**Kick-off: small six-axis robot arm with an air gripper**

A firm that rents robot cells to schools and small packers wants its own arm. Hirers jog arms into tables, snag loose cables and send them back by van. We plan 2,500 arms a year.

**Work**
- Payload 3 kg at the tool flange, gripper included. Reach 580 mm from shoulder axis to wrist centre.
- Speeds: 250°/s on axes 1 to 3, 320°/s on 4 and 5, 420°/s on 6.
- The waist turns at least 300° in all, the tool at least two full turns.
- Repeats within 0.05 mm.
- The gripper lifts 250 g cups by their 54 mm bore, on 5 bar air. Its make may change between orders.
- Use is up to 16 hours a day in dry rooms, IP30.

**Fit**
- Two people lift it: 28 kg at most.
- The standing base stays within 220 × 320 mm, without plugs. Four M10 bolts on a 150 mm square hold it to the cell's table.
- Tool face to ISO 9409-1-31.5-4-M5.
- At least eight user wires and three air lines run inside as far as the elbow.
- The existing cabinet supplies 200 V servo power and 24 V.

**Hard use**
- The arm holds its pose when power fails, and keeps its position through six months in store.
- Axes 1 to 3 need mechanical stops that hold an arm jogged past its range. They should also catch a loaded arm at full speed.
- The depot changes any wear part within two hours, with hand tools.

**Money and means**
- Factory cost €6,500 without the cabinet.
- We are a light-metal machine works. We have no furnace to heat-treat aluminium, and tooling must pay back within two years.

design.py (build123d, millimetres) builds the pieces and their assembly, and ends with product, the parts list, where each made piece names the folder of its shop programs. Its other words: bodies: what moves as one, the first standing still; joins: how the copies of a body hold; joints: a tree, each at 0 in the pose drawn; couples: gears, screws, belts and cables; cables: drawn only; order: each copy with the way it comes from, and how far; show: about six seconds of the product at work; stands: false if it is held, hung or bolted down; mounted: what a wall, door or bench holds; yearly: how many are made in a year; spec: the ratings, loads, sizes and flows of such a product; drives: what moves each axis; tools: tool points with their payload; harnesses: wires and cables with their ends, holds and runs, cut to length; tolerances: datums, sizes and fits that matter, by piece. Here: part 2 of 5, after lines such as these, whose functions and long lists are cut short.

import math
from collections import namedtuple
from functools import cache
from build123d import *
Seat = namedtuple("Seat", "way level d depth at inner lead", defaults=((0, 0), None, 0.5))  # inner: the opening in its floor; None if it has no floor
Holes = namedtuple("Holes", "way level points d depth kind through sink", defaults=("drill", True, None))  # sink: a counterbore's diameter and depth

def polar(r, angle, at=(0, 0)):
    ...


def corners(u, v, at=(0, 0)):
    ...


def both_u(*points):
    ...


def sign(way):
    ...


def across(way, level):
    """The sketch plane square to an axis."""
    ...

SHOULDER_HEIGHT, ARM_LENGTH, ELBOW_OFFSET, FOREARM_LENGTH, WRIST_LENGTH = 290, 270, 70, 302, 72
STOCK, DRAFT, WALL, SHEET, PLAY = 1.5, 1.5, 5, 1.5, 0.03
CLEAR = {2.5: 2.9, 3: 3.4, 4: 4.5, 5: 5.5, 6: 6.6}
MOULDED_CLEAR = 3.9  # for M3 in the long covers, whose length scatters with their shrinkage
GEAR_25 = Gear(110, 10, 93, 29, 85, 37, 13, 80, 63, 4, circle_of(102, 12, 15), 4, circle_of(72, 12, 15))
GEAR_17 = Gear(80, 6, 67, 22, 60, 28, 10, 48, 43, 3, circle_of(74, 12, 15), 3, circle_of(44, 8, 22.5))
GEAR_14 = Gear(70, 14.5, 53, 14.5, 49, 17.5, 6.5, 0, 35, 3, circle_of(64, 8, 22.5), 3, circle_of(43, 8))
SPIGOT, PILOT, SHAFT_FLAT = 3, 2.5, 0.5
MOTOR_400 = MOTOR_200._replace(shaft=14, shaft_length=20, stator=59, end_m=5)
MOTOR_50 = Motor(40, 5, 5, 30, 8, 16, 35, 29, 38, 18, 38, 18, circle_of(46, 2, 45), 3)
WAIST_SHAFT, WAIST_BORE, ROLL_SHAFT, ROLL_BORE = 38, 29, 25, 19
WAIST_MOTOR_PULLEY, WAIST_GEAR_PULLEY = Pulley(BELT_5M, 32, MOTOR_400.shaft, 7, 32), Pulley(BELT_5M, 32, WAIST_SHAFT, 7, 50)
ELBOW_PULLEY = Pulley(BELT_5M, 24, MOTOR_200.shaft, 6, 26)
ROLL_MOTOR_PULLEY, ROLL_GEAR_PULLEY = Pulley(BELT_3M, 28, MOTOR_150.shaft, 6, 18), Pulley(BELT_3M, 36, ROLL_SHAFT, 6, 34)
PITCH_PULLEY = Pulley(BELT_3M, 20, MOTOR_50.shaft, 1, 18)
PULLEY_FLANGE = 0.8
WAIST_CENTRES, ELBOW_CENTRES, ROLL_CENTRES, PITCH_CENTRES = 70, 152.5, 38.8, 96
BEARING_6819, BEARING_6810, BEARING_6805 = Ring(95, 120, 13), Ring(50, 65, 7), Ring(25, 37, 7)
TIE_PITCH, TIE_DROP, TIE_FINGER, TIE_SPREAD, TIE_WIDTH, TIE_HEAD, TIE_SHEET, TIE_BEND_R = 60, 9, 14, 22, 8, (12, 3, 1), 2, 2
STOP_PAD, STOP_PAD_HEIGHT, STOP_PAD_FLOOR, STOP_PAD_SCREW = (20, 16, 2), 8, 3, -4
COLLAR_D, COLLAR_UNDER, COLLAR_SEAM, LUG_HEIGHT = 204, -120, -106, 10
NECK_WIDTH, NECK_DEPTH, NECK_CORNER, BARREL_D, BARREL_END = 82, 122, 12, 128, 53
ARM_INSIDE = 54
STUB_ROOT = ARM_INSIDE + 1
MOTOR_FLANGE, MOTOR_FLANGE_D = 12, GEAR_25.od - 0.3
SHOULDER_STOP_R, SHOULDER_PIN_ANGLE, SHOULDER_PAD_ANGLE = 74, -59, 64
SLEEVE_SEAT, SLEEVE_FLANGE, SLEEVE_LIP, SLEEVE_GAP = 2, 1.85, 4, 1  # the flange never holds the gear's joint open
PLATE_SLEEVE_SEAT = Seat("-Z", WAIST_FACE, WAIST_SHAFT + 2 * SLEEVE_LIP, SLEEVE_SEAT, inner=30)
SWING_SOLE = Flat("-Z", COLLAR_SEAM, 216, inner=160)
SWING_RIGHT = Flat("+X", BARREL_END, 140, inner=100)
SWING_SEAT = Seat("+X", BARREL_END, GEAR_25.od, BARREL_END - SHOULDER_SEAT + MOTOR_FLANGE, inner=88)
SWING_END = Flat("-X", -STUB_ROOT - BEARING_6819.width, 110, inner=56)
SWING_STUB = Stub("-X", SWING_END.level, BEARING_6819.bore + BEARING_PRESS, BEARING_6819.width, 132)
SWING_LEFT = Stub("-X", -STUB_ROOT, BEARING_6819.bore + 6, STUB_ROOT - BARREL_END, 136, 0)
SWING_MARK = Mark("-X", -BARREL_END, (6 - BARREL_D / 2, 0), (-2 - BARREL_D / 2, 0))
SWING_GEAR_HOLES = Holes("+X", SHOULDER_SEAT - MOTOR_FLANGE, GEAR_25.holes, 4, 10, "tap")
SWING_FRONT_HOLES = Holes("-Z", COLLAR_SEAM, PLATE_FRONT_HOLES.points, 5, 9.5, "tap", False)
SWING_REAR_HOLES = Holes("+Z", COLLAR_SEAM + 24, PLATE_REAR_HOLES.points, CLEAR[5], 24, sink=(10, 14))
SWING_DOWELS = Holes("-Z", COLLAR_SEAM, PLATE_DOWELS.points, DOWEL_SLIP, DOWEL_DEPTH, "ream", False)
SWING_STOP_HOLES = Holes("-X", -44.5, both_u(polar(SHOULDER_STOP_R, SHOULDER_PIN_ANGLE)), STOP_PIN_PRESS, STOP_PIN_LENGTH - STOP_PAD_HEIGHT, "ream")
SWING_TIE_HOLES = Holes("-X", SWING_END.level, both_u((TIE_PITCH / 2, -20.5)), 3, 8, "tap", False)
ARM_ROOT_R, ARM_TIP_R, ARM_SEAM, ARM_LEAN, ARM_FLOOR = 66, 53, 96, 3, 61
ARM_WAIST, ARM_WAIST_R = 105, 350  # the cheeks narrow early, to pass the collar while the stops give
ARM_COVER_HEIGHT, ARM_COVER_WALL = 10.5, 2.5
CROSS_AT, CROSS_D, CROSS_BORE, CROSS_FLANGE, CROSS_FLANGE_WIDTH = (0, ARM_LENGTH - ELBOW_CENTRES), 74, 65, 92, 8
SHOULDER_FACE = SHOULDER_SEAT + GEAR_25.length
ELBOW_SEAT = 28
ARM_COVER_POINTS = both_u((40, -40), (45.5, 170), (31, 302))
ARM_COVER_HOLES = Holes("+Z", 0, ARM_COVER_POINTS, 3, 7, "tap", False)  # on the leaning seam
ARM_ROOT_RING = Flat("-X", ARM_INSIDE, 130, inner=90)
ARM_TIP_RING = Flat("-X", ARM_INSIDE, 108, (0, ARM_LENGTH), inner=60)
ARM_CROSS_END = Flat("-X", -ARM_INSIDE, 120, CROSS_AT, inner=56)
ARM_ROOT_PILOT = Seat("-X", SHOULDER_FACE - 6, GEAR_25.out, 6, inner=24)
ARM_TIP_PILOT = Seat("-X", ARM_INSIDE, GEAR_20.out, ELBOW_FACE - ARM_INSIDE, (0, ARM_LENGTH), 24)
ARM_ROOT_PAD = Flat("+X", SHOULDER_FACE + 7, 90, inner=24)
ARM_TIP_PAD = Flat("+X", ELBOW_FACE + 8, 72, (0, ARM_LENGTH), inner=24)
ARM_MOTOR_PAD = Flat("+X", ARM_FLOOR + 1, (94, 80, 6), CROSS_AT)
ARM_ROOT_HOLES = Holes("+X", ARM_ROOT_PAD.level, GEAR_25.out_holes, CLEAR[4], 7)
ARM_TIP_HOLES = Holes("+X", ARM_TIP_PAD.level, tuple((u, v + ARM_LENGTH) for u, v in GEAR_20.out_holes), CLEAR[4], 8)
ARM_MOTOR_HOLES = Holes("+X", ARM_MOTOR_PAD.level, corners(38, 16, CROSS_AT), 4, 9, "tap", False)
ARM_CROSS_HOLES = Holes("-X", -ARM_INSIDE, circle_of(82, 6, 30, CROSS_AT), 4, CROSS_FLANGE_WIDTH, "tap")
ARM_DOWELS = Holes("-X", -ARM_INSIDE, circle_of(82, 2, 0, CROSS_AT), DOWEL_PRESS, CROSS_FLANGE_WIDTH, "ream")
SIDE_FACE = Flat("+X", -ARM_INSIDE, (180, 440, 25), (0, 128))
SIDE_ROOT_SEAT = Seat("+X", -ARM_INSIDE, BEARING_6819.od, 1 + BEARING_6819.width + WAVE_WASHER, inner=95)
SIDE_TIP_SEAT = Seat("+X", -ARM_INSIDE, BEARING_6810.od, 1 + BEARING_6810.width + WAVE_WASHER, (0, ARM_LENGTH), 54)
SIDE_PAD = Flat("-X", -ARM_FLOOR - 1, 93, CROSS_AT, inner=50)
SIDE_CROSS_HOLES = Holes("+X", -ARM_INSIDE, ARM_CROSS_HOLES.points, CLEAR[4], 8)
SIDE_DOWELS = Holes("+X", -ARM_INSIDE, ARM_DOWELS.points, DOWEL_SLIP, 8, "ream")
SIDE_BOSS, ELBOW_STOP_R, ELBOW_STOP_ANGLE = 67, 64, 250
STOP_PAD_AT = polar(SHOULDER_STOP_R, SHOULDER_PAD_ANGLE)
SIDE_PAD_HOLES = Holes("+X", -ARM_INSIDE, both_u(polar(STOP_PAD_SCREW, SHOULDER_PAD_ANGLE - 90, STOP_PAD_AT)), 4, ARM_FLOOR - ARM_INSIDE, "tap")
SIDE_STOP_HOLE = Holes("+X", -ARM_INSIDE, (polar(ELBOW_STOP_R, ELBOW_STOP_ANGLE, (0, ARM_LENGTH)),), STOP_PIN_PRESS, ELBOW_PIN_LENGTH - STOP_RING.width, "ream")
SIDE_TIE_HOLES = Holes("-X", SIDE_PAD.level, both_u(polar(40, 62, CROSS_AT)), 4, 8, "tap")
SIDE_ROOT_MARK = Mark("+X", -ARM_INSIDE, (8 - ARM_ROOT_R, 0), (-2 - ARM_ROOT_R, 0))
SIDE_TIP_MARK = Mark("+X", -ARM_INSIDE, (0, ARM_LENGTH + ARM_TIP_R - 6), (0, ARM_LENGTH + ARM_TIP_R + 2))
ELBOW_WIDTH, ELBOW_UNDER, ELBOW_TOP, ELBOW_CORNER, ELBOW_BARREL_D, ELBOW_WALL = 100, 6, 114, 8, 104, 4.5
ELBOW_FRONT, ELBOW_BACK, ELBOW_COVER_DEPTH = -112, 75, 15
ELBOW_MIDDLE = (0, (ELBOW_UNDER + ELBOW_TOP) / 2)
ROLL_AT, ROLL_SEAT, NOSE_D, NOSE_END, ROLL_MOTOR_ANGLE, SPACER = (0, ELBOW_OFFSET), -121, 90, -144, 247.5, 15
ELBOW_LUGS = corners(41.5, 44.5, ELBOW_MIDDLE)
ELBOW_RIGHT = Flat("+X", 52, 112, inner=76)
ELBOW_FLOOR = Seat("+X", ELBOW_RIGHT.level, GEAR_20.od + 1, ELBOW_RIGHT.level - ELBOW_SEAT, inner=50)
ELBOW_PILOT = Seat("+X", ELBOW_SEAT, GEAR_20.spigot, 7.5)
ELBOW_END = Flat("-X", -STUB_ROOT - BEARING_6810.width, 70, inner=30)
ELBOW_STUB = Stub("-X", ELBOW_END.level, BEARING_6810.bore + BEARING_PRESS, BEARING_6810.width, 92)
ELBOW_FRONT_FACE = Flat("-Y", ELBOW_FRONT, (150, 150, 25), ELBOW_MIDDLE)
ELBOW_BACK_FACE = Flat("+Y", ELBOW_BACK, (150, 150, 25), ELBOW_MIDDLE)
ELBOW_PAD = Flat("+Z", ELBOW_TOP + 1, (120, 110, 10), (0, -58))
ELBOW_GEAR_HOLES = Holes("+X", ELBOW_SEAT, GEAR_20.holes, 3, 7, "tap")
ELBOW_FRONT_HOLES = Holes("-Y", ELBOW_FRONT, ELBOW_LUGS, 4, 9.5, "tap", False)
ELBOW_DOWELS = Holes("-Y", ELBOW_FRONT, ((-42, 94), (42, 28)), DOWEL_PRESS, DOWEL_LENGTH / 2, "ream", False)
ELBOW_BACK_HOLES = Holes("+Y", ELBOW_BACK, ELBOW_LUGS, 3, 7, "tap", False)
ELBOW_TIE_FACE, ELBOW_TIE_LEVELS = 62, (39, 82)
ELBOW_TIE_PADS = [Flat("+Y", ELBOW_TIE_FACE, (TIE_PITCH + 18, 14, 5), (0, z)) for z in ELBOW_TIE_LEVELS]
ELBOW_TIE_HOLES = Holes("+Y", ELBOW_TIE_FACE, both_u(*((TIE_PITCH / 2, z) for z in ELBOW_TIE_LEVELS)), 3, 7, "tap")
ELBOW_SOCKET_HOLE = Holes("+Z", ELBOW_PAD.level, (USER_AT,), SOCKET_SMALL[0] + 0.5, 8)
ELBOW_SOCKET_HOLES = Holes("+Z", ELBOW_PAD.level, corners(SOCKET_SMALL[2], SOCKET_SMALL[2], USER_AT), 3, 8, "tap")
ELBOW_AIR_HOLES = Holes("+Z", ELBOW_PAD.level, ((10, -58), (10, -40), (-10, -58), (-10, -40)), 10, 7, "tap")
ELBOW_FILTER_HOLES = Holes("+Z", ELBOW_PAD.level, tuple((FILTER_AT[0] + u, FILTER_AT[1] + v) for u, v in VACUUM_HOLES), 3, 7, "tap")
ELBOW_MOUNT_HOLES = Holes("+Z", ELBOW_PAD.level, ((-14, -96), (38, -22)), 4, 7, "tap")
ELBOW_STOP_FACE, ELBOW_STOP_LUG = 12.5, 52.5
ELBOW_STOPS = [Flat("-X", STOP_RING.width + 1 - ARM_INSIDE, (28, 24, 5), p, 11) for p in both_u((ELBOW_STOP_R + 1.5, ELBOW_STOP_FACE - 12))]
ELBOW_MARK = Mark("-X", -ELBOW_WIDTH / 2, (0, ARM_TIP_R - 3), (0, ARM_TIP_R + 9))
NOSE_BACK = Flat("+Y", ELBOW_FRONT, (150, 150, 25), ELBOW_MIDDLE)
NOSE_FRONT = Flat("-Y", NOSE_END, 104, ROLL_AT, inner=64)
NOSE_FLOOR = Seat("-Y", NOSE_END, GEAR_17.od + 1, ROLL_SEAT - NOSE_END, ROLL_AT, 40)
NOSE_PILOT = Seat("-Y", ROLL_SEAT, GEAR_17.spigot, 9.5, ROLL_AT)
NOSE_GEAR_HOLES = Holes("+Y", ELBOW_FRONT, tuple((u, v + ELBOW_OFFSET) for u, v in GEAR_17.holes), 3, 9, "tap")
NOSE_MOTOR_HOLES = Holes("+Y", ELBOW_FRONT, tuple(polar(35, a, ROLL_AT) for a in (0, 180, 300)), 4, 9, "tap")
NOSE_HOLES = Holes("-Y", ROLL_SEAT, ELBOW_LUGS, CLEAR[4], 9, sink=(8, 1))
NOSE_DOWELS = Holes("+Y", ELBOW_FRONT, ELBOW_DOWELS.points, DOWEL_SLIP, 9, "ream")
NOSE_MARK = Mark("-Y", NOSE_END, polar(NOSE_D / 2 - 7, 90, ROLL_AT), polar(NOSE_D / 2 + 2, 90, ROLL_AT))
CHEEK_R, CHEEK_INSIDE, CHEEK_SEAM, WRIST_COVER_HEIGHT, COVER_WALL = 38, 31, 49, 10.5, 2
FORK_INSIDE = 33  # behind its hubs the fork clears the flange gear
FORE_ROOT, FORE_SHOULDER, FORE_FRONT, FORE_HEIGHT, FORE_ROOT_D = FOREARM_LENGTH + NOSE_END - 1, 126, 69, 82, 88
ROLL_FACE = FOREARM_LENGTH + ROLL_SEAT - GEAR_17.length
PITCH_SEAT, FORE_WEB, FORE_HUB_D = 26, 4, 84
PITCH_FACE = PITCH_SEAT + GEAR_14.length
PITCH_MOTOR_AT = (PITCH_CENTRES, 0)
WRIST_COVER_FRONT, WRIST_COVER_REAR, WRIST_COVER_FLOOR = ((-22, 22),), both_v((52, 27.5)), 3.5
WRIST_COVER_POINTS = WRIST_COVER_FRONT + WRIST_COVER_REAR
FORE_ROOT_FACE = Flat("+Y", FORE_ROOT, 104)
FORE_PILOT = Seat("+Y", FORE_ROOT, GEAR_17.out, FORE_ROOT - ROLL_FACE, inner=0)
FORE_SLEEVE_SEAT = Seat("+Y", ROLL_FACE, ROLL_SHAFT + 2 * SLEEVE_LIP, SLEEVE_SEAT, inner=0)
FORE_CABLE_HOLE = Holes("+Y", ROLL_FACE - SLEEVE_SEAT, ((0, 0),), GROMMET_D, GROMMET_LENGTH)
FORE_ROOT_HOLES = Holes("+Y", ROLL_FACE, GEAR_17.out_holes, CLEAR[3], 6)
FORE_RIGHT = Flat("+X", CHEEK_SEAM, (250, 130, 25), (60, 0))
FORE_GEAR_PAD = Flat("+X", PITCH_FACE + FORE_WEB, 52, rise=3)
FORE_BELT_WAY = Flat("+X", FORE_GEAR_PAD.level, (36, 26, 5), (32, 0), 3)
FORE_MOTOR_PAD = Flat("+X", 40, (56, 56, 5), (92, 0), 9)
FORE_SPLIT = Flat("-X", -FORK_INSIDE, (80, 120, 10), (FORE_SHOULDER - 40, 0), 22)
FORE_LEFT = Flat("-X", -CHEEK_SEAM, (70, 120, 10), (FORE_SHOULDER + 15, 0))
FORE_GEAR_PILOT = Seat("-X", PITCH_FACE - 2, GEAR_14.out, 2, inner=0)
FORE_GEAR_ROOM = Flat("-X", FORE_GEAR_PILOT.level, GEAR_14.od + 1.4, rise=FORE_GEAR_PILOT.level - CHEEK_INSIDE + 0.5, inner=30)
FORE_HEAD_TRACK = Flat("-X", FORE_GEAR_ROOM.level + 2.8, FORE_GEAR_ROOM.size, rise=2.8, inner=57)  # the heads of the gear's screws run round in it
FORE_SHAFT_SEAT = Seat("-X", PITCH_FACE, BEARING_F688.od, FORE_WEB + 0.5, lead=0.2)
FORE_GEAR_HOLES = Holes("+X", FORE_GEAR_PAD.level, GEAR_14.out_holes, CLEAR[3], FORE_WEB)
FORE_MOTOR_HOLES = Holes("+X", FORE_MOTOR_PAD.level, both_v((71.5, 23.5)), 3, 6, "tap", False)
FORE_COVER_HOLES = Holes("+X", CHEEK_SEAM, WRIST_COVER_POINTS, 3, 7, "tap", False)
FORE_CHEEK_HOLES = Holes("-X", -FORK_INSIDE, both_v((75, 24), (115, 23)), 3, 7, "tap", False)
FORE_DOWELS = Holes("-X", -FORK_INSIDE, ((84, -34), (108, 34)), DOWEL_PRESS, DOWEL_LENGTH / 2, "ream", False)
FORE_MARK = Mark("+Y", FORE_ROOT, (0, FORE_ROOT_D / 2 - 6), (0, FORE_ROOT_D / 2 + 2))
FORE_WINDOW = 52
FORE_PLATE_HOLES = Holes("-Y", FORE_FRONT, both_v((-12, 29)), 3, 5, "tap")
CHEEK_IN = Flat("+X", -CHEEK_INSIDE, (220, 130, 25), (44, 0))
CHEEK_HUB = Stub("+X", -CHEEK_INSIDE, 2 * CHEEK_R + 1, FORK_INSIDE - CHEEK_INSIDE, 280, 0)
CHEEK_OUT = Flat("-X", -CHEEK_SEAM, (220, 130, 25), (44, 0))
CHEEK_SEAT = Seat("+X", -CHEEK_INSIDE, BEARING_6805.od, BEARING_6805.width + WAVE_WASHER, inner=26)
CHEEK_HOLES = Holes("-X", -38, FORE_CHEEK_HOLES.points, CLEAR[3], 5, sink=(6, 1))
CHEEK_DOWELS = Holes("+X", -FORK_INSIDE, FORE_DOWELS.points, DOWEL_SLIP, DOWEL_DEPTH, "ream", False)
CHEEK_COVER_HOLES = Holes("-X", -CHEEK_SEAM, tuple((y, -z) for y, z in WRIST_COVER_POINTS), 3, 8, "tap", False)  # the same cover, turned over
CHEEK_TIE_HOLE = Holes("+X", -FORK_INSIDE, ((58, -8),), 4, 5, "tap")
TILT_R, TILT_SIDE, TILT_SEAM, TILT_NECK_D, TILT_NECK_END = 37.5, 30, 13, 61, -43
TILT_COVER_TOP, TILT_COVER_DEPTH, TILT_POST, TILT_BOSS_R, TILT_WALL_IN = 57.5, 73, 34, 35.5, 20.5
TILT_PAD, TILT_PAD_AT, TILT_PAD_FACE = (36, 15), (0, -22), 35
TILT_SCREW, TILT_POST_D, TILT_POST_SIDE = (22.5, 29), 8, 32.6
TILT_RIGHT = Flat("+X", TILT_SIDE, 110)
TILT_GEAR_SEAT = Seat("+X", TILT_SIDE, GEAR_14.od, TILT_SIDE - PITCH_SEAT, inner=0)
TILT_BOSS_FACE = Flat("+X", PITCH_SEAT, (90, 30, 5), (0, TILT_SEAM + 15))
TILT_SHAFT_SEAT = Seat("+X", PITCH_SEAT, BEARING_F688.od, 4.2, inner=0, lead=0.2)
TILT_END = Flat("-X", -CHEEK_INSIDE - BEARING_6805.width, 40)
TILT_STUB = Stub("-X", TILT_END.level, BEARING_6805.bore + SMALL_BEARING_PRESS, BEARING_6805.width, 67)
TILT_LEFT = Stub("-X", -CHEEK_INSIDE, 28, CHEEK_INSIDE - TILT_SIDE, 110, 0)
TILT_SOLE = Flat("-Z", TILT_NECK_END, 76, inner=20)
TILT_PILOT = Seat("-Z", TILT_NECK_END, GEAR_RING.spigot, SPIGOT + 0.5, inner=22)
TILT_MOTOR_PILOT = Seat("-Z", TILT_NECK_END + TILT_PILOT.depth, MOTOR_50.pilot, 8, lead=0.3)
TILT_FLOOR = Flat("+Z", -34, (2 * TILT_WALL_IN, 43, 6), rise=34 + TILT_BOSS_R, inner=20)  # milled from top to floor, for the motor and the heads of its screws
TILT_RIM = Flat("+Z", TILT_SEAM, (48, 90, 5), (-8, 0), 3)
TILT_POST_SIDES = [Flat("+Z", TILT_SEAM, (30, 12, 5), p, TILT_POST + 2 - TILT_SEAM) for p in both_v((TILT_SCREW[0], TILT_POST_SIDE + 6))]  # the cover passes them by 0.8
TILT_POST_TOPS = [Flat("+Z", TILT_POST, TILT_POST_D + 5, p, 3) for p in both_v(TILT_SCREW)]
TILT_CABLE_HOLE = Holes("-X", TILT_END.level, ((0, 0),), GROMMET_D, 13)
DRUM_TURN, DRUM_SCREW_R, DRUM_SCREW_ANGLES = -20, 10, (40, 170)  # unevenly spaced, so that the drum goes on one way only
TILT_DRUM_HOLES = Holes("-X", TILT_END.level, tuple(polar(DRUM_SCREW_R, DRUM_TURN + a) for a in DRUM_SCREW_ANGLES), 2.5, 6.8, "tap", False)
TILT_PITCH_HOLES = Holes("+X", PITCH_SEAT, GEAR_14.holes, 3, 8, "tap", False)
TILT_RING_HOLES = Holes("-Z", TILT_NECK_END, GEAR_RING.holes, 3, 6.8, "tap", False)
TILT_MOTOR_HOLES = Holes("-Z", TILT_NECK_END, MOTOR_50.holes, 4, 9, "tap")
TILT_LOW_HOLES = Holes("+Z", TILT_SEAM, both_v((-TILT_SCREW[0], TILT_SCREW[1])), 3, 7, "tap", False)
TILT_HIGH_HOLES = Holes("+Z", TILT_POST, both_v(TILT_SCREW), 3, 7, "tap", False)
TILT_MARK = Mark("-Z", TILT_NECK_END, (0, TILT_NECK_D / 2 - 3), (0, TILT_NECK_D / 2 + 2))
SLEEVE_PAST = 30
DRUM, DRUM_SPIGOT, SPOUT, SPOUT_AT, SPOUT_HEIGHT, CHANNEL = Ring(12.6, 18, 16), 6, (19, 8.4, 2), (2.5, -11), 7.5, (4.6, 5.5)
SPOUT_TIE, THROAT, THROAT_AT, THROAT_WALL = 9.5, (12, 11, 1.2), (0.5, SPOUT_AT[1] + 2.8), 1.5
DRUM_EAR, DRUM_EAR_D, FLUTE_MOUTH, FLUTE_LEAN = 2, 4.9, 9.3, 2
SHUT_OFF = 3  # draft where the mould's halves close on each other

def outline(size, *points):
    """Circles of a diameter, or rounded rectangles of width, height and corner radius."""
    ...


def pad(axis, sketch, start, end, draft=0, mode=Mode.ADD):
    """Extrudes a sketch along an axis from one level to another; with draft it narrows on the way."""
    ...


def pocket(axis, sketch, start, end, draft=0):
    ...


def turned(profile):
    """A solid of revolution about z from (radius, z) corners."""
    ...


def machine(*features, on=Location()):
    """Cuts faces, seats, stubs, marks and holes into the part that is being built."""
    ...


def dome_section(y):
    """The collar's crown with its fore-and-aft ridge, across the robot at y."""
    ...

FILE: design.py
def neck_outline(inset):
    w, d = NECK_WIDTH / 2 - inset, NECK_DEPTH / 2 - inset
    with BuildSketch() as sketch:
        with BuildLine():
            ThreePointArc((w - 3, -d), (w, 0), (w - 3, d))
            Line((w - 3, d), (3 - w, d))
            ThreePointArc((3 - w, d), (-w, 0), (3 - w, -d))
            Line((3 - w, -d), (w - 3, -d))
        make_face()
        fillet(sketch.vertices(), NECK_CORNER - inset)
    return sketch.sketch


@cache
def swing_housing_skin():
    with BuildPart() as skin:
        loft([dome_section(y) for y in (-COLLAR_D / 2 - 3, 0, COLLAR_D / 2 + 3)])
        pad("Z", outline(COLLAR_D), COLLAR_SEAM - STOCK, 0, mode=Mode.INTERSECT)
        fillet(skin.faces().sort_by(Axis.Z)[-1].edges(), 5)
        pad("Z", neck_outline(0), COLLAR_SEAM, 0)
        fillet(skin.edges(Select.NEW), 6)
        pad("X", Rot(0, 0, 90) * outline(BARREL_D), -BARREL_END - STOCK, BARREL_END + STOCK)
        fillet(skin.edges(Select.NEW), 6)
        pad("X", outline(SWING_LEFT.d + 2), -BARREL_END, SWING_END.level - STOCK)
        y, z = SWING_STOP_HOLES.points[1]
        with BuildPart():  # rib for the shoulder's stop pins
            extrude(Plane.XZ * outline((20, 20), (SWING_STOP_HOLES.level + 9.2, z)), y + 10, both=True, taper=DRAFT)
            pad("X", outline((2 * y + 18, 21, 10), (0, z)), 0, -BARREL_END, mode=Mode.INTERSECT)
        extrude(Plane.XZ * outline((8, 24), (SWING_STOP_HOLES.level + 4, z + 12)), y + 4, both=True, taper=DRAFT)  # web from the rib to the barrel
    return skin.part


@cache
def swing_housing_room():
    with BuildPart() as room:
        add(turned([(0, COLLAR_SEAM - STOCK), (85, COLLAR_SEAM - STOCK), (84, COLLAR_SEAM + 8), (62, COLLAR_SEAM + 15), (40, COLLAR_SEAM + 19), (0, COLLAR_SEAM + 19)]))
        pad("Z", neck_outline(WALL), COLLAR_SEAM, 0)
        pad("X", outline(BARREL_D - 2 * WALL - 2), WALL - BARREL_END, SWING_GEAR_HOLES.level)
        pocket("X", outline(BARREL_D - 4), SWING_GEAR_HOLES.level - SWING_GEAR_HOLES.depth, BARREL_END)  # the gear's seat
        pad("X", outline(SWING_SEAT.inner + 4), 0, BARREL_END)
        pad("X", outline(SWING_SEAT.d - 2 * STOCK), SWING_GEAR_HOLES.level + STOCK, BARREL_END + STOCK)
        pad("X", outline(BEARING_6819.bore - 8), 0, SWING_END.level - STOCK)
        pocket("X", outline((20, 9, 4), *both_u((TIE_PITCH / 2 + 5.5, SWING_TIE_HOLES.points[0][1]))), -STUB_ROOT, SWING_END.level - STOCK)
        y, z = SWING_STOP_HOLES.points[1]
        webs = outline((NECK_DEPTH / 2 - y, WALL), *both_u(((NECK_DEPTH / 2 + y) / 2, z)))  # tie the stop pins' bosses to the neck's walls
        pocket("X", outline(19, *SWING_STOP_HOLES.points) + webs, -NECK_WIDTH / 2, SWING_STOP_HOLES.level + SWING_STOP_HOLES.depth)
    return room.part


def make_swing_housing():
    with BuildPart() as part:
        add(swing_housing_skin())
        add(swing_housing_room(), mode=Mode.SUBTRACT)
        machine(SWING_SOLE, SWING_FRONT_HOLES, SWING_REAR_HOLES, SWING_DOWELS)
        machine(SWING_RIGHT, SWING_SEAT, SWING_GEAR_HOLES)
        machine(SWING_END, SWING_STUB, SWING_LEFT, SWING_STOP_HOLES, SWING_TIE_HOLES, SWING_MARK)
    return part.part


def arm_seam(side):
    """The leaning face that an arm cover lies on: side 1 is right, -1 left."""
    return Rot(0, 0, 90 - 90 * side) * Pos(ARM_SEAM, 0, 0) * Rot(0, -ARM_LEAN, 0) * Plane.YZ.location


def arm_outline(root, tip):
    """The lower arm from the side: round at both ends, and parallel from its waist upward."""
    u, v = polar(root, math.degrees(math.atan2(ARM_WAIST, tip) - math.acos(root / math.hypot(tip, ARM_WAIST))))
    with BuildSketch() as sketch:
        with BuildLine():
            ThreePointArc((-u, v), (0, -root), (u, v))
            Polyline((u, v), (tip, ARM_WAIST), (tip, ARM_LENGTH))
            ThreePointArc((tip, ARM_LENGTH), (0, ARM_LENGTH + tip), (-tip, ARM_LENGTH))
            Polyline((-tip, ARM_LENGTH), (-tip, ARM_WAIST), (-u, v))
        make_face()
        fillet(sketch.vertices().group_by(Axis.Y)[1], ARM_WAIST_R - tip)
    return sketch.sketch


def stop_lug():
    """Backs the shoulder's two stop pads, so that their screws carry none of the blow."""
    back = polar(-STOP_PAD[0] / 2 - 0.4, SHOULDER_PAD_ANGLE - 90, STOP_PAD_AT)
    (u0, v0), (u1, v1) = (polar(r, SHOULDER_PAD_ANGLE, back) for r in (-STOP_PAD[1], STOP_PAD[1]))
    with BuildSketch() as sketch:
        Polygon((-u0, v0), (u0, v0), (u1, v1), (-u1, v1), align=None)
        Circle(BARREL_D / 2 + 2.5, mode=Mode.SUBTRACT)
    return sketch.sketch


def arm_cheek(side, start):
    with BuildPart() as cheek:
        pad("X", arm_outline(ARM_ROOT_R, ARM_TIP_R), side * start, side * (ARM_SEAM + 10), DRAFT)
        split(bisect_by=Plane(arm_seam(side)).offset(STOCK), keep=Keep.BOTTOM)
    return cheek.part


def arm_trough(side, step):
    """The room under an arm cover; round the shoulder its floor rises to the step."""
    top = side * (ARM_SEAM + 10)
    with BuildSketch() as upper:
        add(arm_outline(ARM_ROOT_R - WALL, ARM_TIP_R - WALL + 0.5))
        add(outline(11, *ARM_COVER_POINTS), mode=Mode.SUBTRACT)
        fillet([v for v in upper.vertices() if any(math.dist((v.X, v.Y), p) < 6 for p in ARM_COVER_POINTS)], 4)
    with BuildPart() as room:
        pad("X", upper.sketch, top, side * ARM_FLOOR, DRAFT)
        with BuildSketch(mode=Mode.PRIVATE) as hub:
            Circle(ARM_ROOT_R - 3)
            with Locations((0, -20)):
                Rectangle(2 * ARM_ROOT_R, 100)
        pocket("X", hub.sketch, side * ARM_FLOOR, side * step, DRAFT)
    return room.part


@cache
def lower_arm_skin():
    with BuildPart() as skin:
        add(arm_cheek(1, STUB_ROOT))
        with BuildSketch(Plane.XY.offset(-ARM_ROOT_R)):  # draft on the inner face
            Polygon((STUB_ROOT, 0), (STUB_ROOT + 2, 70), (0, 70), (0, -70), (STUB_ROOT + 2, -70), align=None)
        extrude(amount=ARM_LENGTH + 2 * ARM_ROOT_R, mode=Mode.SUBTRACT)
        pad("X", outline(BARREL_D - 2), ARM_INSIDE - STOCK, ARM_FLOOR)
        pad("X", outline(2 * ARM_TIP_R - 5, (0, ARM_LENGTH)), ARM_INSIDE - STOCK, ARM_FLOOR)
        with BuildPart():  # room for the elbow motor's flange; the elbow cover passes its rounded corners
            extrude(Plane.XZ * outline((20, 80, 5), (ARM_INSIDE, CROSS_AT[1])), 45, both=True, taper=DRAFT)
            pad("X", outline((88, 81, 22), CROSS_AT), 0, ARM_SEAM, mode=Mode.INTERSECT)
        pad("X", outline(CROSS_D, CROSS_AT), -ARM_INSIDE, ARM_INSIDE)
        pad("X", outline(CROSS_FLANGE, CROSS_AT) + stop_lug(), -ARM_INSIDE - STOCK, CROSS_FLANGE_WIDTH - ARM_INSIDE)
    return skin.part


@cache
def lower_arm_room():
    with BuildPart() as room:
        add(arm_trough(1, SHOULDER_FACE + 1))
        pocket("X", outline(ARM_ROOT_PAD.size + 8), SHOULDER_FACE + 1, ARM_ROOT_PAD.level + STOCK, 40)
        pocket("X", outline(ARM_TIP_PAD.size + 6, ARM_TIP_PAD.at), ARM_FLOOR, ARM_TIP_PAD.level + STOCK, 30)
        pocket("X", outline((100, 72, 4), CROSS_AT), ARM_FLOOR, ARM_MOTOR_PAD.level + STOCK)
        pad("X", outline((CROSS_BORE + 1, CROSS_BORE + 2, 7), CROSS_AT), 49, ARM_SEAM - 20)
        pad("X", outline(CROSS_BORE, CROSS_AT), -ARM_INSIDE - STOCK, ARM_INSIDE)
        pad("X", outline(GEAR_25.od + 4), ARM_INSIDE - STOCK, ARM_ROOT_PILOT.level)
        for seat in (ARM_ROOT_PILOT, ARM_TIP_PILOT):
            pad("X", outline(seat.d - 2 * STOCK, seat.at), ARM_INSIDE - STOCK, seat.level + seat.depth - STOCK)
            pad("X", outline(seat.inner + 6, seat.at), ARM_INSIDE, ARM_SEAM)
    return room.part


def make_lower_arm():
    with BuildPart() as part:
        add(lower_arm_skin())
        add(lower_arm_room(), mode=Mode.SUBTRACT)
        split(bisect_by=Plane(arm_seam(1)), keep=Keep.BOTTOM)
        machine(ARM_COVER_HOLES, on=arm_seam(1))
        machine(ARM_ROOT_PAD, ARM_TIP_PAD, ARM_MOTOR_PAD, ARM_ROOT_HOLES, ARM_TIP_HOLES, ARM_MOTOR_HOLES)
        machine(ARM_ROOT_RING, ARM_TIP_RING, ARM_CROSS_END, ARM_ROOT_PILOT, ARM_TIP_PILOT, ARM_CROSS_HOLES, ARM_DOWELS)
    return part.part


@cache
def lower_arm_plate_skin():
    return arm_cheek(-1, ARM_INSIDE - STOCK)


@cache
def lower_arm_plate_room():
    with BuildPart() as room:
        add(arm_trough(-1, ARM_INSIDE + SIDE_ROOT_SEAT.depth + 3))
        pocket("X", outline(BEARING_6810.od + 14, SIDE_TIP_SEAT.at), -ARM_FLOOR, -SIDE_BOSS, 3)
        pocket("X", outline(22, *SIDE_STOP_HOLE.points), -ARM_FLOOR, -ARM_INSIDE - SIDE_STOP_HOLE.depth, 3)
        pocket("X", outline(CROSS_FLANGE, CROSS_AT), -ARM_FLOOR, SIDE_PAD.level - STOCK, 10)
        for d, at in ((SIDE_ROOT_SEAT.inner + 5, (0, 0)), (SIDE_TIP_SEAT.inner + 4, SIDE_TIP_SEAT.at), (CROSS_BORE - 1, CROSS_AT)):
            pad("X", outline(d, at), -76, STOCK - ARM_INSIDE, 2)
    return room.part


def make_lower_arm_plate():
    with BuildPart() as part:
        add(lower_arm_plate_skin())
        add(lower_arm_plate_room(), mode=Mode.SUBTRACT)
        split(bisect_by=Plane(arm_seam(-1)), keep=Keep.BOTTOM)
        machine(ARM_COVER_HOLES, on=arm_seam(-1))
        machine(SIDE_PAD, SIDE_TIE_HOLES)
        machine(SIDE_FACE, SIDE_ROOT_SEAT, SIDE_TIP_SEAT, SIDE_CROSS_HOLES, SIDE_DOWELS, SIDE_PAD_HOLES, SIDE_STOP_HOLE, SIDE_ROOT_MARK, SIDE_TIP_MARK)
    return part.part


def elbow_outline(inset=0, at=ELBOW_MIDDLE):
    """The elbow housing's section, with draft from its middle to both sides."""
    w, h = ELBOW_WIDTH / 2 - inset, (ELBOW_TOP - ELBOW_UNDER) / 2 - inset
    low = h - w * math.tan(math.radians(DRAFT))
    with BuildSketch() as sketch:
        with Locations(at):
            Polygon((0, -h), (w, -low), (w, low), (0, h), (-w, low), (-w, -low), align=None)
        fillet([v for v in sketch.vertices() if abs(v.X) > 1], ELBOW_CORNER - inset)
    return sketch.sketch


@cache
def elbow_housing_skin():
    with BuildPart() as skin:
        pad("Y", elbow_outline(), ELBOW_FRONT - STOCK, ELBOW_BACK + STOCK)
        extrude(Plane.YZ * outline(ELBOW_BARREL_D), ELBOW_WIDTH / 2, both=True, taper=DRAFT)
        pad("X", outline(ELBOW_BARREL_D - 4), 0, ELBOW_RIGHT.level + STOCK)
        pad("X", outline(BEARING_6810.bore + 4), 0, ELBOW_END.level - STOCK)
        extrude(Plane.YZ * outline((92, 12, 2), (ELBOW_PAD.at[1], ELBOW_PAD.level - 3.5)), 46, both=True, taper=DRAFT)  # pad for the user's socket and air
        pad("X", outline((21, 14, 3), *both_u((ELBOW_STOP_R, ELBOW_STOP_FACE + 4))), ELBOW_CORNER - ELBOW_WIDTH / 2, -ELBOW_STOP_LUG, 3)  # lugs for the stop faces
    return skin.part


@cache
def elbow_housing_room():
    inside = ELBOW_WIDTH / 2 - ELBOW_WALL
    web = ELBOW_SEAT - ELBOW_GEAR_HOLES.depth
    lugs = outline((20, 20, 5), *corners(46.5, 49.5, ELBOW_MIDDLE))
    with BuildPart() as room:
        pad("Y", elbow_outline(ELBOW_WALL), ELBOW_FRONT - STOCK, ELBOW_BACK + STOCK)
        pad("X", outline(ELBOW_BARREL_D - 11), -inside, web)
        pocket("X", outline(ELBOW_BARREL_D - 3), web, inside)  # cup for the elbow gear
        pad("X", outline(ELBOW_PILOT.d - 2 * STOCK), 0, inside)
        pad("X", outline(ELBOW_FLOOR.d - 2 * STOCK), ELBOW_SEAT + STOCK, ELBOW_RIGHT.level + STOCK)
        pad("X", outline(BEARING_6810.bore - 8), 0, ELBOW_END.level - STOCK)
        pocket("Y", lugs, ELBOW_FRONT - STOCK, ELBOW_FRONT + 14)
        pocket("Y", outline((20, 16, 4), *((x * 1.12, z) for x, z in ELBOW_DOWELS.points)), ELBOW_FRONT - STOCK, ELBOW_FRONT + 9)
        pocket("Y", lugs, ELBOW_BACK + STOCK, ELBOW_BACK - 11)
        pocket("Y", outline((30, 9, 4), *both_u(*((TIE_PITCH / 2 + 10.5, z) for z in ELBOW_TIE_LEVELS))), ELBOW_TIE_FACE + STOCK, ELBOW_TIE_FACE - ELBOW_TIE_HOLES.depth)
        pocket("X", outline((36, 40, 5), *(f.at for f in ELBOW_STOPS)), -ELBOW_WIDTH / 2, ELBOW_STOPS[0].level + WALL)  # walls behind the stop faces
    return room.part


def make_elbow_housing():
    with BuildPart() as part:
        add(elbow_housing_skin())
        add(elbow_housing_room(), mode=Mode.SUBTRACT)
        machine(ELBOW_RIGHT, ELBOW_FLOOR, ELBOW_PILOT, ELBOW_GEAR_HOLES, ELBOW_END, ELBOW_STUB, *ELBOW_STOPS, ELBOW_MARK)
        machine(ELBOW_FRONT_FACE, ELBOW_FRONT_HOLES, ELBOW_DOWELS, ELBOW_BACK_FACE, ELBOW_BACK_HOLES, *ELBOW_TIE_PADS, ELBOW_TIE_HOLES)
        machine(ELBOW_PAD, ELBOW_SOCKET_HOLE, ELBOW_SOCKET_HOLES, ELBOW_AIR_HOLES, ELBOW_FILTER_HOLES, ELBOW_MOUNT_HOLES)
    return part.part


@cache
def roll_housing_skin():
    with BuildPart() as skin:
        pad("Y", elbow_outline(), ELBOW_FRONT + STOCK, ROLL_SEAT, 2)
        fillet(skin.faces().sort_by(Axis.Y)[0].edges(), 2)
        pad("Y", outline(NOSE_D + 1, ROLL_AT), ELBOW_FRONT + STOCK, NOSE_END - STOCK, DRAFT)
        pocket("Y", outline(NOSE_FLOOR.d - 2, ROLL_AT), NOSE_END - STOCK, ROLL_SEAT - STOCK, 2)
        pocket("Y", outline(NOSE_PILOT.d - 2 * STOCK, ROLL_AT), ROLL_SEAT - STOCK, ELBOW_FRONT + STOCK, 2)
    return skin.part


def make_roll_housing():
    with BuildPart() as part:
        add(roll_housing_skin())
        machine(NOSE_BACK, NOSE_GEAR_HOLES, NOSE_MOTOR_HOLES, NOSE_DOWELS)
        machine(NOSE_FRONT, NOSE_FLOOR, NOSE_PILOT, NOSE_HOLES, NOSE_MARK)
    return part.part


def wrist_outline(r, end, half, corner):
    """Round about the wrist centre, and running back to a square end."""
    lean = math.degrees(math.atan2(half, end) + math.acos(r / math.hypot(end, half)))
    u, v = polar(r, lean)
    with BuildSketch() as sketch:
        with BuildLine():
            ThreePointArc((u, v), (-r, 0), (u, -v))
            Polyline((u, -v), (end, -half), (end, half), (u, v))
        make_face()
        if corner:
            fillet(sketch.vertices().group_by(Axis.X)[-1], corner)
    return sketch.sketch


def wrist_trough(holes):
    """The opening under a wrist cover, between the lugs for its screws."""
    with BuildSketch() as sketch:
        add(wrist_outline(CHEEK_R - WALL, FORE_SHOULDER - WALL, 29, 5))
        add(outline(10, *holes.points), mode=Mode.SUBTRACT)
        fillet([v for v in sketch.vertices() if any(math.dist((v.X, v.Y), p) < 6 for p in holes.points)], 3)
    return sketch.sketch


@cache
def forearm_skin():
    side, top = wrist_outline(CHEEK_R, FORE_SHOULDER, FORE_HEIGHT / 2, 0), CHEEK_SEAM + STOCK
    shoulder = (2 * top, FORE_HEIGHT, 6)
    root = (FORE_ROOT_D, FORE_ROOT_D, FORE_ROOT_D / 2 - 1)
    with BuildPart() as skin:
        pad("X", side, -top, top)
        pad("Y", outline(shoulder), -CHEEK_R, FORE_SHOULDER, mode=Mode.INTERSECT)
        loft([across("Y", FORE_SHOULDER + t * (FORE_ROOT + STOCK - FORE_SHOULDER)) * outline(tuple(a + (b - a) * blend for a, b in zip(shoulder, root)))
              for t, blend in ((0, 0), (0.3, 0.22), (0.7, 0.8), (1, 1))])
        pocket("X", outline((200, 100), (FORE_FRONT - 100, 0)), -top, CHEEK_INSIDE)  # the fork
        pocket("X", outline((FORE_FRONT, 100), (FORE_FRONT / 2, 0)) - outline(CHEEK_HUB.d), CHEEK_INSIDE, FORK_INSIDE)
        pocket("X", outline((200, 100), (FORE_SHOULDER - STOCK - 100, 0)), -top, -FORK_INSIDE - STOCK)  # the wrist cheek's place
        pocket("Z", outline((14, 1.6), (CHEEK_INSIDE, 0)), CHEEK_R + 0.2, CHEEK_R - 0.6, 30)  # zero mark of axis 5
    return skin.part


@cache
def forearm_room():
    flange, front = ROLL_FACE - FORE_ROOT_HOLES.depth, FORE_FRONT + FORE_PLATE_HOLES.depth
    with BuildPart() as room:
        pad("Y", outline((63, 70, 6), (3.5, 0)), front, FORE_SHOULDER + 5)
        loft([across("Y", FORE_SHOULDER + 5) * outline((86, 71, 8)), across("Y", flange) * outline((78, 75, 30))])
        pad("X", outline((32, 58, 5), PITCH_MOTOR_AT), -FORK_INSIDE - STOCK, 0)
        pad("X", outline(43, PITCH_MOTOR_AT), -FORK_INSIDE - STOCK, 0)
        pad("X", wrist_trough(FORE_COVER_HOLES), FORE_MOTOR_PAD.level + STOCK, CHEEK_SEAM + STOCK)
        pocket("X", outline(FORE_HUB_D), FORE_MOTOR_PAD.level, CHEEK_SEAM + STOCK)
        pad("X", outline((44, 48, 5), (PITCH_CENTRES, 3)), 30, CHEEK_SEAM)
        pad("Y", outline(FORE_WINDOW), FORE_FRONT, front)
        pad("X", outline(FORE_GEAR_ROOM.size - 2 * STOCK), CHEEK_INSIDE, FORE_GEAR_ROOM.level - STOCK)
        pad("X", outline(GEAR_14.out - 2 * STOCK), CHEEK_INSIDE, PITCH_FACE - STOCK)
        pocket("X", outline(8, *FORE_CHEEK_HOLES.points, *FORE_DOWELS.points), -FORK_INSIDE - STOCK, -23)
    return room.part

def make_forearm():
    with BuildPart() as part:
        add(forearm_skin())
        add(forearm_room(), mode=Mode.SUBTRACT)
        machine(FORE_RIGHT, FORE_GEAR_PAD, FORE_BELT_WAY, FORE_MOTOR_PAD, FORE_GEAR_HOLES, FORE_MOTOR_HOLES, FORE_COVER_HOLES)
        machine(FORE_LEFT, FORE_SPLIT, FORE_GEAR_ROOM, FORE_HEAD_TRACK, FORE_GEAR_PILOT, FORE_SHAFT_SEAT, FORE_CHEEK_HOLES, FORE_DOWELS)
        machine(FORE_ROOT_FACE, FORE_PILOT, FORE_SLEEVE_SEAT, FORE_CABLE_HOLE, FORE_ROOT_HOLES, FORE_PLATE_HOLES, FORE_MARK)
    return part.part


@cache
def wrist_cheek_skin():
    with BuildPart() as skin:
        pad("X", wrist_outline(CHEEK_R, FORE_SHOULDER - 0.5, FORE_HEIGHT / 2, 1.5), STOCK - CHEEK_INSIDE, -CHEEK_SEAM - STOCK, DRAFT)
        pad("Y", outline((2 * (CHEEK_SEAM + STOCK), FORE_HEIGHT + 0.2, 6)), -CHEEK_R, FORE_SHOULDER, mode=Mode.INTERSECT)
    return skin.part


@cache
def wrist_cheek_room():
    top = -CHEEK_SEAM - STOCK
    with BuildPart() as room:
        pad("X", wrist_trough(CHEEK_COVER_HOLES), top, CHEEK_HOLES.level, 2)
        pocket("X", outline(BEARING_6805.od + 8), CHEEK_HOLES.level, -CHEEK_INSIDE - CHEEK_SEAT.depth - 2.5, 3)
        pad("X", outline(CHEEK_SEAT.inner + 5), top, STOCK - CHEEK_INSIDE, 2)
        pad("X", outline(44, PITCH_MOTOR_AT), top, STOCK - CHEEK_INSIDE, 2)
        pad("X", outline((31, 57, 3), (PITCH_CENTRES - 1, 0)), top, STOCK - CHEEK_INSIDE, 2)
    return room.part


def make_wrist_cheek():
    with BuildPart() as part:
        add(wrist_cheek_skin())
        add(wrist_cheek_room(), mode=Mode.SUBTRACT)
        machine(CHEEK_OUT, CHEEK_HOLES, CHEEK_COVER_HOLES)
        machine(CHEEK_IN, CHEEK_HUB, CHEEK_SEAT, CHEEK_DOWELS, CHEEK_TIE_HOLE)
    return part.part


@cache
def tilt_housing_skin():
    side = TILT_SIDE + 1
    with BuildSketch() as barrel:
        Circle(TILT_R)
        Rectangle(2 * TILT_R, TILT_R, align=(Align.CENTER, Align.MIN))
        split(bisect_by=Plane.XZ.offset(-TILT_SEAM - STOCK))
    with BuildPart() as boss:
        extrude(Plane.XZ * outline((TILT_PAD[0] + 2, TILT_PAD[1] + 2, 8), TILT_PAD_AT), TILT_PAD_FACE, both=True, taper=DRAFT)
        fillet([e for e in boss.edges() if abs(e.center().Y) > TILT_PAD_FACE - 0.1], 2)
    with BuildPart() as skin:
        pad("X", barrel.sketch, -side, side)
        pad("Z", outline(TILT_NECK_D), TILT_NECK_END - STOCK, 0)
        add(boss.part)
        fillet(skin.edges(Select.NEW), 3)
        pad("X", outline(2 * TILT_BOSS_R), TILT_WALL_IN, side)
        pad("Z", outline(TILT_POST_D, *TILT_HIGH_HOLES.points), 0, TILT_POST + STOCK)
        pad("Z", outline((5, 2 * TILT_SCREW[1]), (TILT_WALL_IN + 2.5, 0)), 0, TILT_POST - 2)
        pad("X", outline(TILT_LEFT.d + 1), -side, TILT_END.level - STOCK)
        extrude(Plane.XZ * outline(6, (TILT_SIDE - 3.5, TILT_NECK_END + 4)), 18, taper=DRAFT)  # small boss on the neck
        pocket("Y", outline((14, 1), (side, 0)), -TILT_R, 0.6 - TILT_R)  # zero mark of axis 5
    return skin.part


@cache
def tilt_housing_room():
    with BuildPart() as room:
        pad("Z", outline((TILT_FLOOR.size[0] - 2, TILT_FLOOR.size[1] - 2, 5)), TILT_FLOOR.level + STOCK, TILT_SEAM + STOCK)
        pad("Z", outline((20, 36, 4), (-16.5, 0)), -12, TILT_SEAM + STOCK)  # way for the flange motor's leads
        pad("X", outline((62, 50, 14), (0, 5)), -16, 14)
        pad("Z", outline(MOTOR_50.pilot - 2 * STOCK), TILT_NECK_END - STOCK, 0)
    return room.part


def make_tilt_housing():
    with BuildPart() as part:
        add(tilt_housing_skin())
        add(tilt_housing_room(), mode=Mode.SUBTRACT)
        machine(TILT_RIGHT, TILT_GEAR_SEAT, TILT_BOSS_FACE, TILT_SHAFT_SEAT, TILT_PITCH_HOLES, TILT_END, TILT_STUB, TILT_LEFT, TILT_CABLE_HOLE, TILT_DRUM_HOLES)
        machine(TILT_FLOOR, TILT_RIM, *TILT_POST_SIDES, *TILT_POST_TOPS, TILT_LOW_HOLES, TILT_HIGH_HOLES)
        machine(TILT_SOLE, TILT_PILOT, TILT_MOTOR_PILOT, TILT_RING_HOLES, TILT_MOTOR_HOLES, TILT_MARK)
    return part.part


# ---------------------------------------------------------------- moulded covers: the rim lies on z = 0
def crowned(sketch, height, inset):
    """A low lid: a short skirt, a broad bevel and a flat top, all blended."""
    with BuildPart() as lid:
        pad("Z", sketch, 0, height - inset, 1.2)
        top = lid.faces().sort_by(Axis.Z)[-1]
        chamfer(top.edges(), 10 - 0.5 * inset, 5 - 0.25 * inset, reference=top)
        fillet(lid.faces().sort_by(Axis.Z)[-1].edges(), 14 - inset)
        fillet([e for e in lid.edges().filter_by(Plane.XY) if 1 < e.center().Z < height - inset - 3.5], 4.5 - inset)
    return lid.part


def screw_wells(points, floor, height):
    """Wells for M3 cap screws, sunk into a cover from outside."""
    pocket("Z", outline(6.5 + 2 * (height - floor) * math.tan(math.radians(DRAFT)), *points), height, floor, DRAFT)
    pocket("Z", outline(MOULDED_CLEAR, *points), floor, 0)


def screw_bosses(points, wall, height):
    pocket("Z", outline(6.5 + 1.6 * wall + 2 * height * math.tan(math.radians(DRAFT)), *points), height, 0, DRAFT)


def arm_cover_outline(inset):
    return arm_outline(ARM_ROOT_R - 1.5 - inset, ARM_TIP_R - 1 - inset)


@cache
def arm_cover_skin():
    with BuildPart() as skin:
        add(crowned(arm_cover_outline(0), ARM_COVER_HEIGHT, 0))
        screw_wells(ARM_COVER_POINTS, ARM_COVER_WALL, ARM_COVER_HEIGHT)
    return skin.part


@cache
def arm_cover_room():
    with BuildPart() as room:
        add(crowned(arm_cover_outline(ARM_COVER_WALL), ARM_COVER_HEIGHT, ARM_COVER_WALL))
        screw_bosses(ARM_COVER_POINTS, ARM_COVER_WALL + 1, ARM_COVER_HEIGHT)
    return room.part


def make_arm_cover():
    with BuildPart() as part:
        add(arm_cover_skin())
        add(arm_cover_room(), mode=Mode.SUBTRACT)
    return part.part


def wrist_cover_outline(inset):
    return wrist_outline(CHEEK_R - 1 - inset, FORE_SHOULDER - 1 - inset, 34 - inset, 15 - inset)


@cache
def wrist_cover_skin():
    with BuildPart() as skin:
        add(crowned(wrist_cover_outline(0), WRIST_COVER_HEIGHT, 0))
        screw_wells(WRIST_COVER_POINTS, WRIST_COVER_FLOOR, WRIST_COVER_HEIGHT)
    return skin.part


@cache
def wrist_cover_room():
    with BuildPart() as room:
        add(crowned(wrist_cover_outline(COVER_WALL), WRIST_COVER_HEIGHT, COVER_WALL))
        screw_bosses(WRIST_COVER_POINTS, COVER_WALL + 1, WRIST_COVER_HEIGHT)
    return room.part


def make_wrist_cover():
    with BuildPart() as part:
        add(wrist_cover_skin())
        add(wrist_cover_room(), mode=Mode.SUBTRACT)
    return part.part


def corner_scoops(points, floor, height, grow):
    """Open flutes down a cap's corners, to the seats of its screws."""
    r = 3.5 + grow + (height - floor) * math.tan(math.radians(1))
    pocket("Z", outline((2 * r + 12, 2 * r + 12, r), *((u + math.copysign(6, u), v + math.copysign(6, v)) for u, v in points)), height, floor, 1)


ELBOW_COVER_POINTS = tuple((u, v - ELBOW_MIDDLE[1]) for u, v in ELBOW_LUGS)


def elbow_cap(inset):
    with BuildPart() as cap:
        pad("Z", outline((ELBOW_WIDTH - 2 * inset, ELBOW_TOP - ELBOW_UNDER - 2 - 2 * inset)), 0, ELBOW_COVER_DEPTH - inset, 3)
        fillet(cap.edges().filter_by(Axis.X).group_by(Axis.Z)[-1], ELBOW_COVER_DEPTH - 3 - inset)
        fillet([e for e in cap.edges() if abs(e.center().X) > 1 and e.center().Z > 0.1], ELBOW_CORNER - inset)
    return cap.part


@cache
def elbow_cover_skin():
    with BuildPart() as skin:
        add(elbow_cap(0))
        corner_scoops(ELBOW_COVER_POINTS, ARM_COVER_WALL, ELBOW_COVER_DEPTH, 0)
        pocket("Z", outline(CLEAR[3], *ELBOW_COVER_POINTS), 0, ARM_COVER_WALL)
    return skin.part


@cache
def elbow_cover_room():
    with BuildPart() as room:
        add(elbow_cap(ARM_COVER_WALL))
        corner_scoops(ELBOW_COVER_POINTS, 0, ELBOW_COVER_DEPTH, ARM_COVER_WALL)
    return room.part


def make_elbow_cover():
    with BuildPart() as part:
        add(elbow_cover_skin())
        add(elbow_cover_room(), mode=Mode.SUBTRACT)
    return part.part


TILT_COVER_HEIGHT, TILT_COVER_STEP = TILT_COVER_TOP - TILT_SEAM, TILT_POST - TILT_SEAM


def tilt_cap(inset):
    crown = 190
    with BuildPart() as cap:
        pad("Z", outline((2 * TILT_SIDE - 0.5 - 2 * inset, TILT_COVER_DEPTH - 2 * inset, 6 - inset)), 0, TILT_COVER_HEIGHT + 1, 3)
        pad("Y", outline(2 * (crown - inset), (0, TILT_COVER_HEIGHT - crown)), -TILT_R, TILT_R, mode=Mode.INTERSECT)
        fillet(cap.faces().sort_by(Axis.Z)[-1].edges(), 3 - inset)
    return cap.part


@cache
def tilt_cover_skin():
    with BuildPart() as skin:
        add(tilt_cap(0))
        for points, level in ((TILT_LOW_HOLES.points, 0), (TILT_HIGH_HOLES.points, TILT_COVER_STEP)):
            corner_scoops(points, level + COVER_WALL, TILT_COVER_HEIGHT, 0)
            pocket("Z", outline(CLEAR[3], *points), level, level + COVER_WALL)
    return skin.part


@cache
def tilt_cover_room():
    with BuildPart() as room:
        add(tilt_cap(COVER_WALL))
        corner_scoops(TILT_LOW_HOLES.points, 0, TILT_COVER_HEIGHT, COVER_WALL)
        corner_scoops(TILT_HIGH_HOLES.points, TILT_COVER_STEP, TILT_COVER_HEIGHT, COVER_WALL)
        with BuildPart():  # arch over the pitch gear's boss
            add(tilt_cap(0))
            pad("X", outline(2 * TILT_BOSS_R + 2, (0, -TILT_SEAM)), TILT_WALL_IN - 0.5, TILT_SIDE + 1, mode=Mode.INTERSECT)
    return room.part


def make_tilt_cover():
    with BuildPart() as part:
        add(tilt_cover_skin())
        add(tilt_cover_room(), mode=Mode.SUBTRACT)
    return part.part


@cache
def stop_pad_skin():
    with BuildPart() as skin:
        pad("Z", outline(STOP_PAD), 0, STOP_PAD_HEIGHT, DRAFT)
        pocket("Z", outline(8.4, (STOP_PAD_SCREW, 0)), STOP_PAD_HEIGHT, STOP_PAD_FLOOR, DRAFT)
    return skin.part


def stop_pad_room():
    with BuildPart() as room:
        pad("Z", outline(CLEAR[4] + 0.5, (STOP_PAD_SCREW, 0)), 0, STOP_PAD_FLOOR, DRAFT)
    return room.part


def make_stop_pad():
    with BuildPart() as part:
        add(stop_pad_skin())
        add(stop_pad_room(), mode=Mode.SUBTRACT)
    return part.part


# ---------------------------------------------------------------- pulleys, sleeves and flanges
def pulley_d(p):
    return p.teeth * p.belt.pitch / math.pi - 2 * p.belt.pitch_line


def pulley_flange(p):
    return round(pulley_d(p) + 3.5)


def pulley_length(p):
    return p.hub + p.belt.width + 1


def pulley_screw_holes(p):
    """One set screw on the shaft's flat and one square to it: in the hub, or among the teeth where there is only a flange."""
    d = p.belt.set_screw[0]
    r, z = (p.hub_d / 2, p.hub - PULLEY_FLANGE - d / 2 - 0.2) if p.hub > d else (pulley_d(p) / 2, (p.hub + pulley_length(p)) / 2)
    return [Holes(way, sign(way) * r, ((0, z),), d, r - p.bore / 2, "tap") for way in ("+X", "-Y")]


def pulley(p):
    r, rim, bore, top, under = pulley_d(p) / 2, pulley_flange(p) / 2, p.bore / 2, pulley_length(p), p.hub - PULLEY_FLANGE
    with BuildPart() as part:
        with BuildSketch(Plane.XY.offset(p.hub)) as teeth:
            Circle(r)
            with PolarLocations(r - p.belt.groove_depth + 4, p.teeth):
                SlotOverall(8, p.belt.groove, mode=Mode.SUBTRACT)
            fillet([v for v in teeth.vertices() if math.hypot(v.X, v.Y) > r - 0.01], p.belt.tip_r)
        extrude(amount=top - p.hub)
        add(turned([(0, 0), (p.hub_d / 2, 0), (p.hub_d / 2, under), (rim, under), (rim, p.hub), (0, p.hub)]))
        add(turned([(0, 0), (bore + 0.3, 0), (bore, 0.3), (bore, top - 0.3), (bore + 0.3, top), (0, top)]), mode=Mode.SUBTRACT)
        machine(*pulley_screw_holes(p))
    return part.part


def make_waist_motor_pulley():
    return pulley(WAIST_MOTOR_PULLEY)


def make_waist_gear_pulley():
    return pulley(WAIST_GEAR_PULLEY)


def make_elbow_pulley():
    return pulley(ELBOW_PULLEY)


def make_roll_motor_pulley():
    return pulley(ROLL_MOTOR_PULLEY)


def make_roll_gear_pulley():
    return pulley(ROLL_GEAR_PULLEY)


def make_pitch_pulley():
    return pulley(PITCH_PULLEY)


Sleeve = namedtuple("Sleeve", "flange od length")
WAIST_SLEEVE = Sleeve(PLATE_SLEEVE_SEAT.d - 0.3, WAIST_BORE - 2 * SLEEVE_GAP, SLEEVE_FLANGE + GEAR_25.length + SLEEVE_PAST)
ROLL_SLEEVE = Sleeve(FORE_SLEEVE_SEAT.d - 0.3, ROLL_BORE - 2 * SLEEVE_GAP, SLEEVE_FLANGE + GEAR_17.length + SLEEVE_PAST)
SLEEVE_WALL, SLEEVE_TAPER, SLEEVE_MOUTH, SLEEVE_GATE_FLAT = 1.3, 0.01, 0.6, 1


def sleeve_skin(s):
    root, tip = s.od / 2, s.od / 2 - SLEEVE_TAPER * s.length
    with BuildPart() as skin:
        add(turned([(0, 0), (s.flange / 2, 0), (s.flange / 2 - 0.05, SLEEVE_FLANGE), (root, SLEEVE_FLANGE), (tip, s.length),
                    (tip - SLEEVE_WALL + SLEEVE_MOUTH, s.length), (tip - SLEEVE_WALL, s.length - SLEEVE_MOUTH), (0, s.length - SLEEVE_MOUTH)]))
        split(bisect_by=Plane.YZ.offset(s.flange / 2 - SLEEVE_GATE_FLAT), keep=Keep.BOTTOM)  # keeps the gate's scar off the seat
    return skin.part


def sleeve_room(s):
    root, end = s.od / 2 - SLEEVE_WALL, s.length - SLEEVE_MOUTH
    return turned([(0, 0), (root + 1, 0), (root, 1), (root - SLEEVE_TAPER * s.length, end), (0, end)])


def sleeve(s):
    """Keeps the harness off a hollow shaft that the motor drives by a belt."""
    with BuildPart() as part:
        add(sleeve_skin(s))
        add(sleeve_room(s), mode=Mode.SUBTRACT)
    return part.part


def make_waist_sleeve():
    return sleeve(WAIST_SLEEVE)


def make_roll_sleeve():
    return sleeve(ROLL_SLEEVE)


@cache
def cable_drum_skin():
    r, end = (TILT_CABLE_HOLE.d - 0.2) / 2, DRUM.width + DRUM_SPIGOT
    with BuildPart() as skin:
        add(turned([(0, 0), (DRUM.od / 2, 0), (DRUM.od / 2 - 0.3, DRUM.width), (r, DRUM.width), (r - 0.05, end - 1), (r - 0.2, end), (0, end)]))
        pad("Z", outline(SPOUT, SPOUT_AT) + outline((THROAT[0] + 2 * THROAT_WALL, THROAT[1] - 2), THROAT_AT), 0, SPOUT_HEIGHT, SHUT_OFF)
        pad("Z", outline(DRUM_EAR_D, *(polar(DRUM_SCREW_R, a) for a in DRUM_SCREW_ANGLES)), DRUM.width - DRUM_EAR, DRUM.width, 1)
    return skin.part


@cache
def cable_drum_room():
    with BuildPart() as room:
        pad("Z", outline(DRUM.bore + 0.5), 0, DRUM.width + DRUM_SPIGOT, 0.6)
        pad("Z", outline((SPOUT[0] - 2, CHANNEL[0], 1), (SPOUT_AT[0] + 2, SPOUT_AT[1])), 0, CHANNEL[1], SHUT_OFF)
        pad("Z", outline(THROAT, THROAT_AT), 0, DRUM.width - 3, SHUT_OFF)
        for a in DRUM_SCREW_ANGLES:  # a flute down to each ear; it widens outward, and so spares the wall
            ear, mouth = polar(DRUM_SCREW_R, a), polar(DRUM_SCREW_R + FLUTE_LEAN, a)
            loft([outline(FLUTE_MOUTH, mouth), Plane.XY.offset(DRUM.width - DRUM_EAR) * outline(DRUM_EAR_D, ear)], ruled=True)
            pad("Z", outline(CLEAR[TILT_DRUM_HOLES.d], ear), DRUM.width - DRUM_EAR, DRUM.width, 1)
    return room.part


def make_cable_drum():
    """Screwed to the tilt housing, it leads the flange motor's wires out sideways: the loop that they make round it bends, and doesn't twist."""
    with BuildPart() as part:
        add(cable_drum_skin())
        add(cable_drum_room(), mode=Mode.SUBTRACT)
    return part.part


def tube(bore, od, start, end):
    return turned([(bore / 2, start), (od / 2, start), (od / 2, end), (bore / 2, end)])


SPACER_D = 18


def make_motor_spacer():
    return tube(CLEAR[4], SPACER_D, 0, SPACER)


MOTOR_FLANGE_TAPS = Holes("-Z", 0, MOTOR_400.holes, 4, MOTOR_FLANGE - SPIGOT - 0.5, "tap")
MOTOR_FLANGE_BORE = Seat("-Z", 0, MOTOR_400.pilot, MOTOR_FLANGE_TAPS.depth)
MOTOR_FLANGE_RECESS = Seat("+Z", MOTOR_FLANGE, GEAR_25.spigot, MOTOR_FLANGE - MOTOR_FLANGE_TAPS.depth)
MOTOR_FLANGE_HOLES = Holes("-Z", 0, GEAR_25.holes, CLEAR[4], MOTOR_FLANGE)
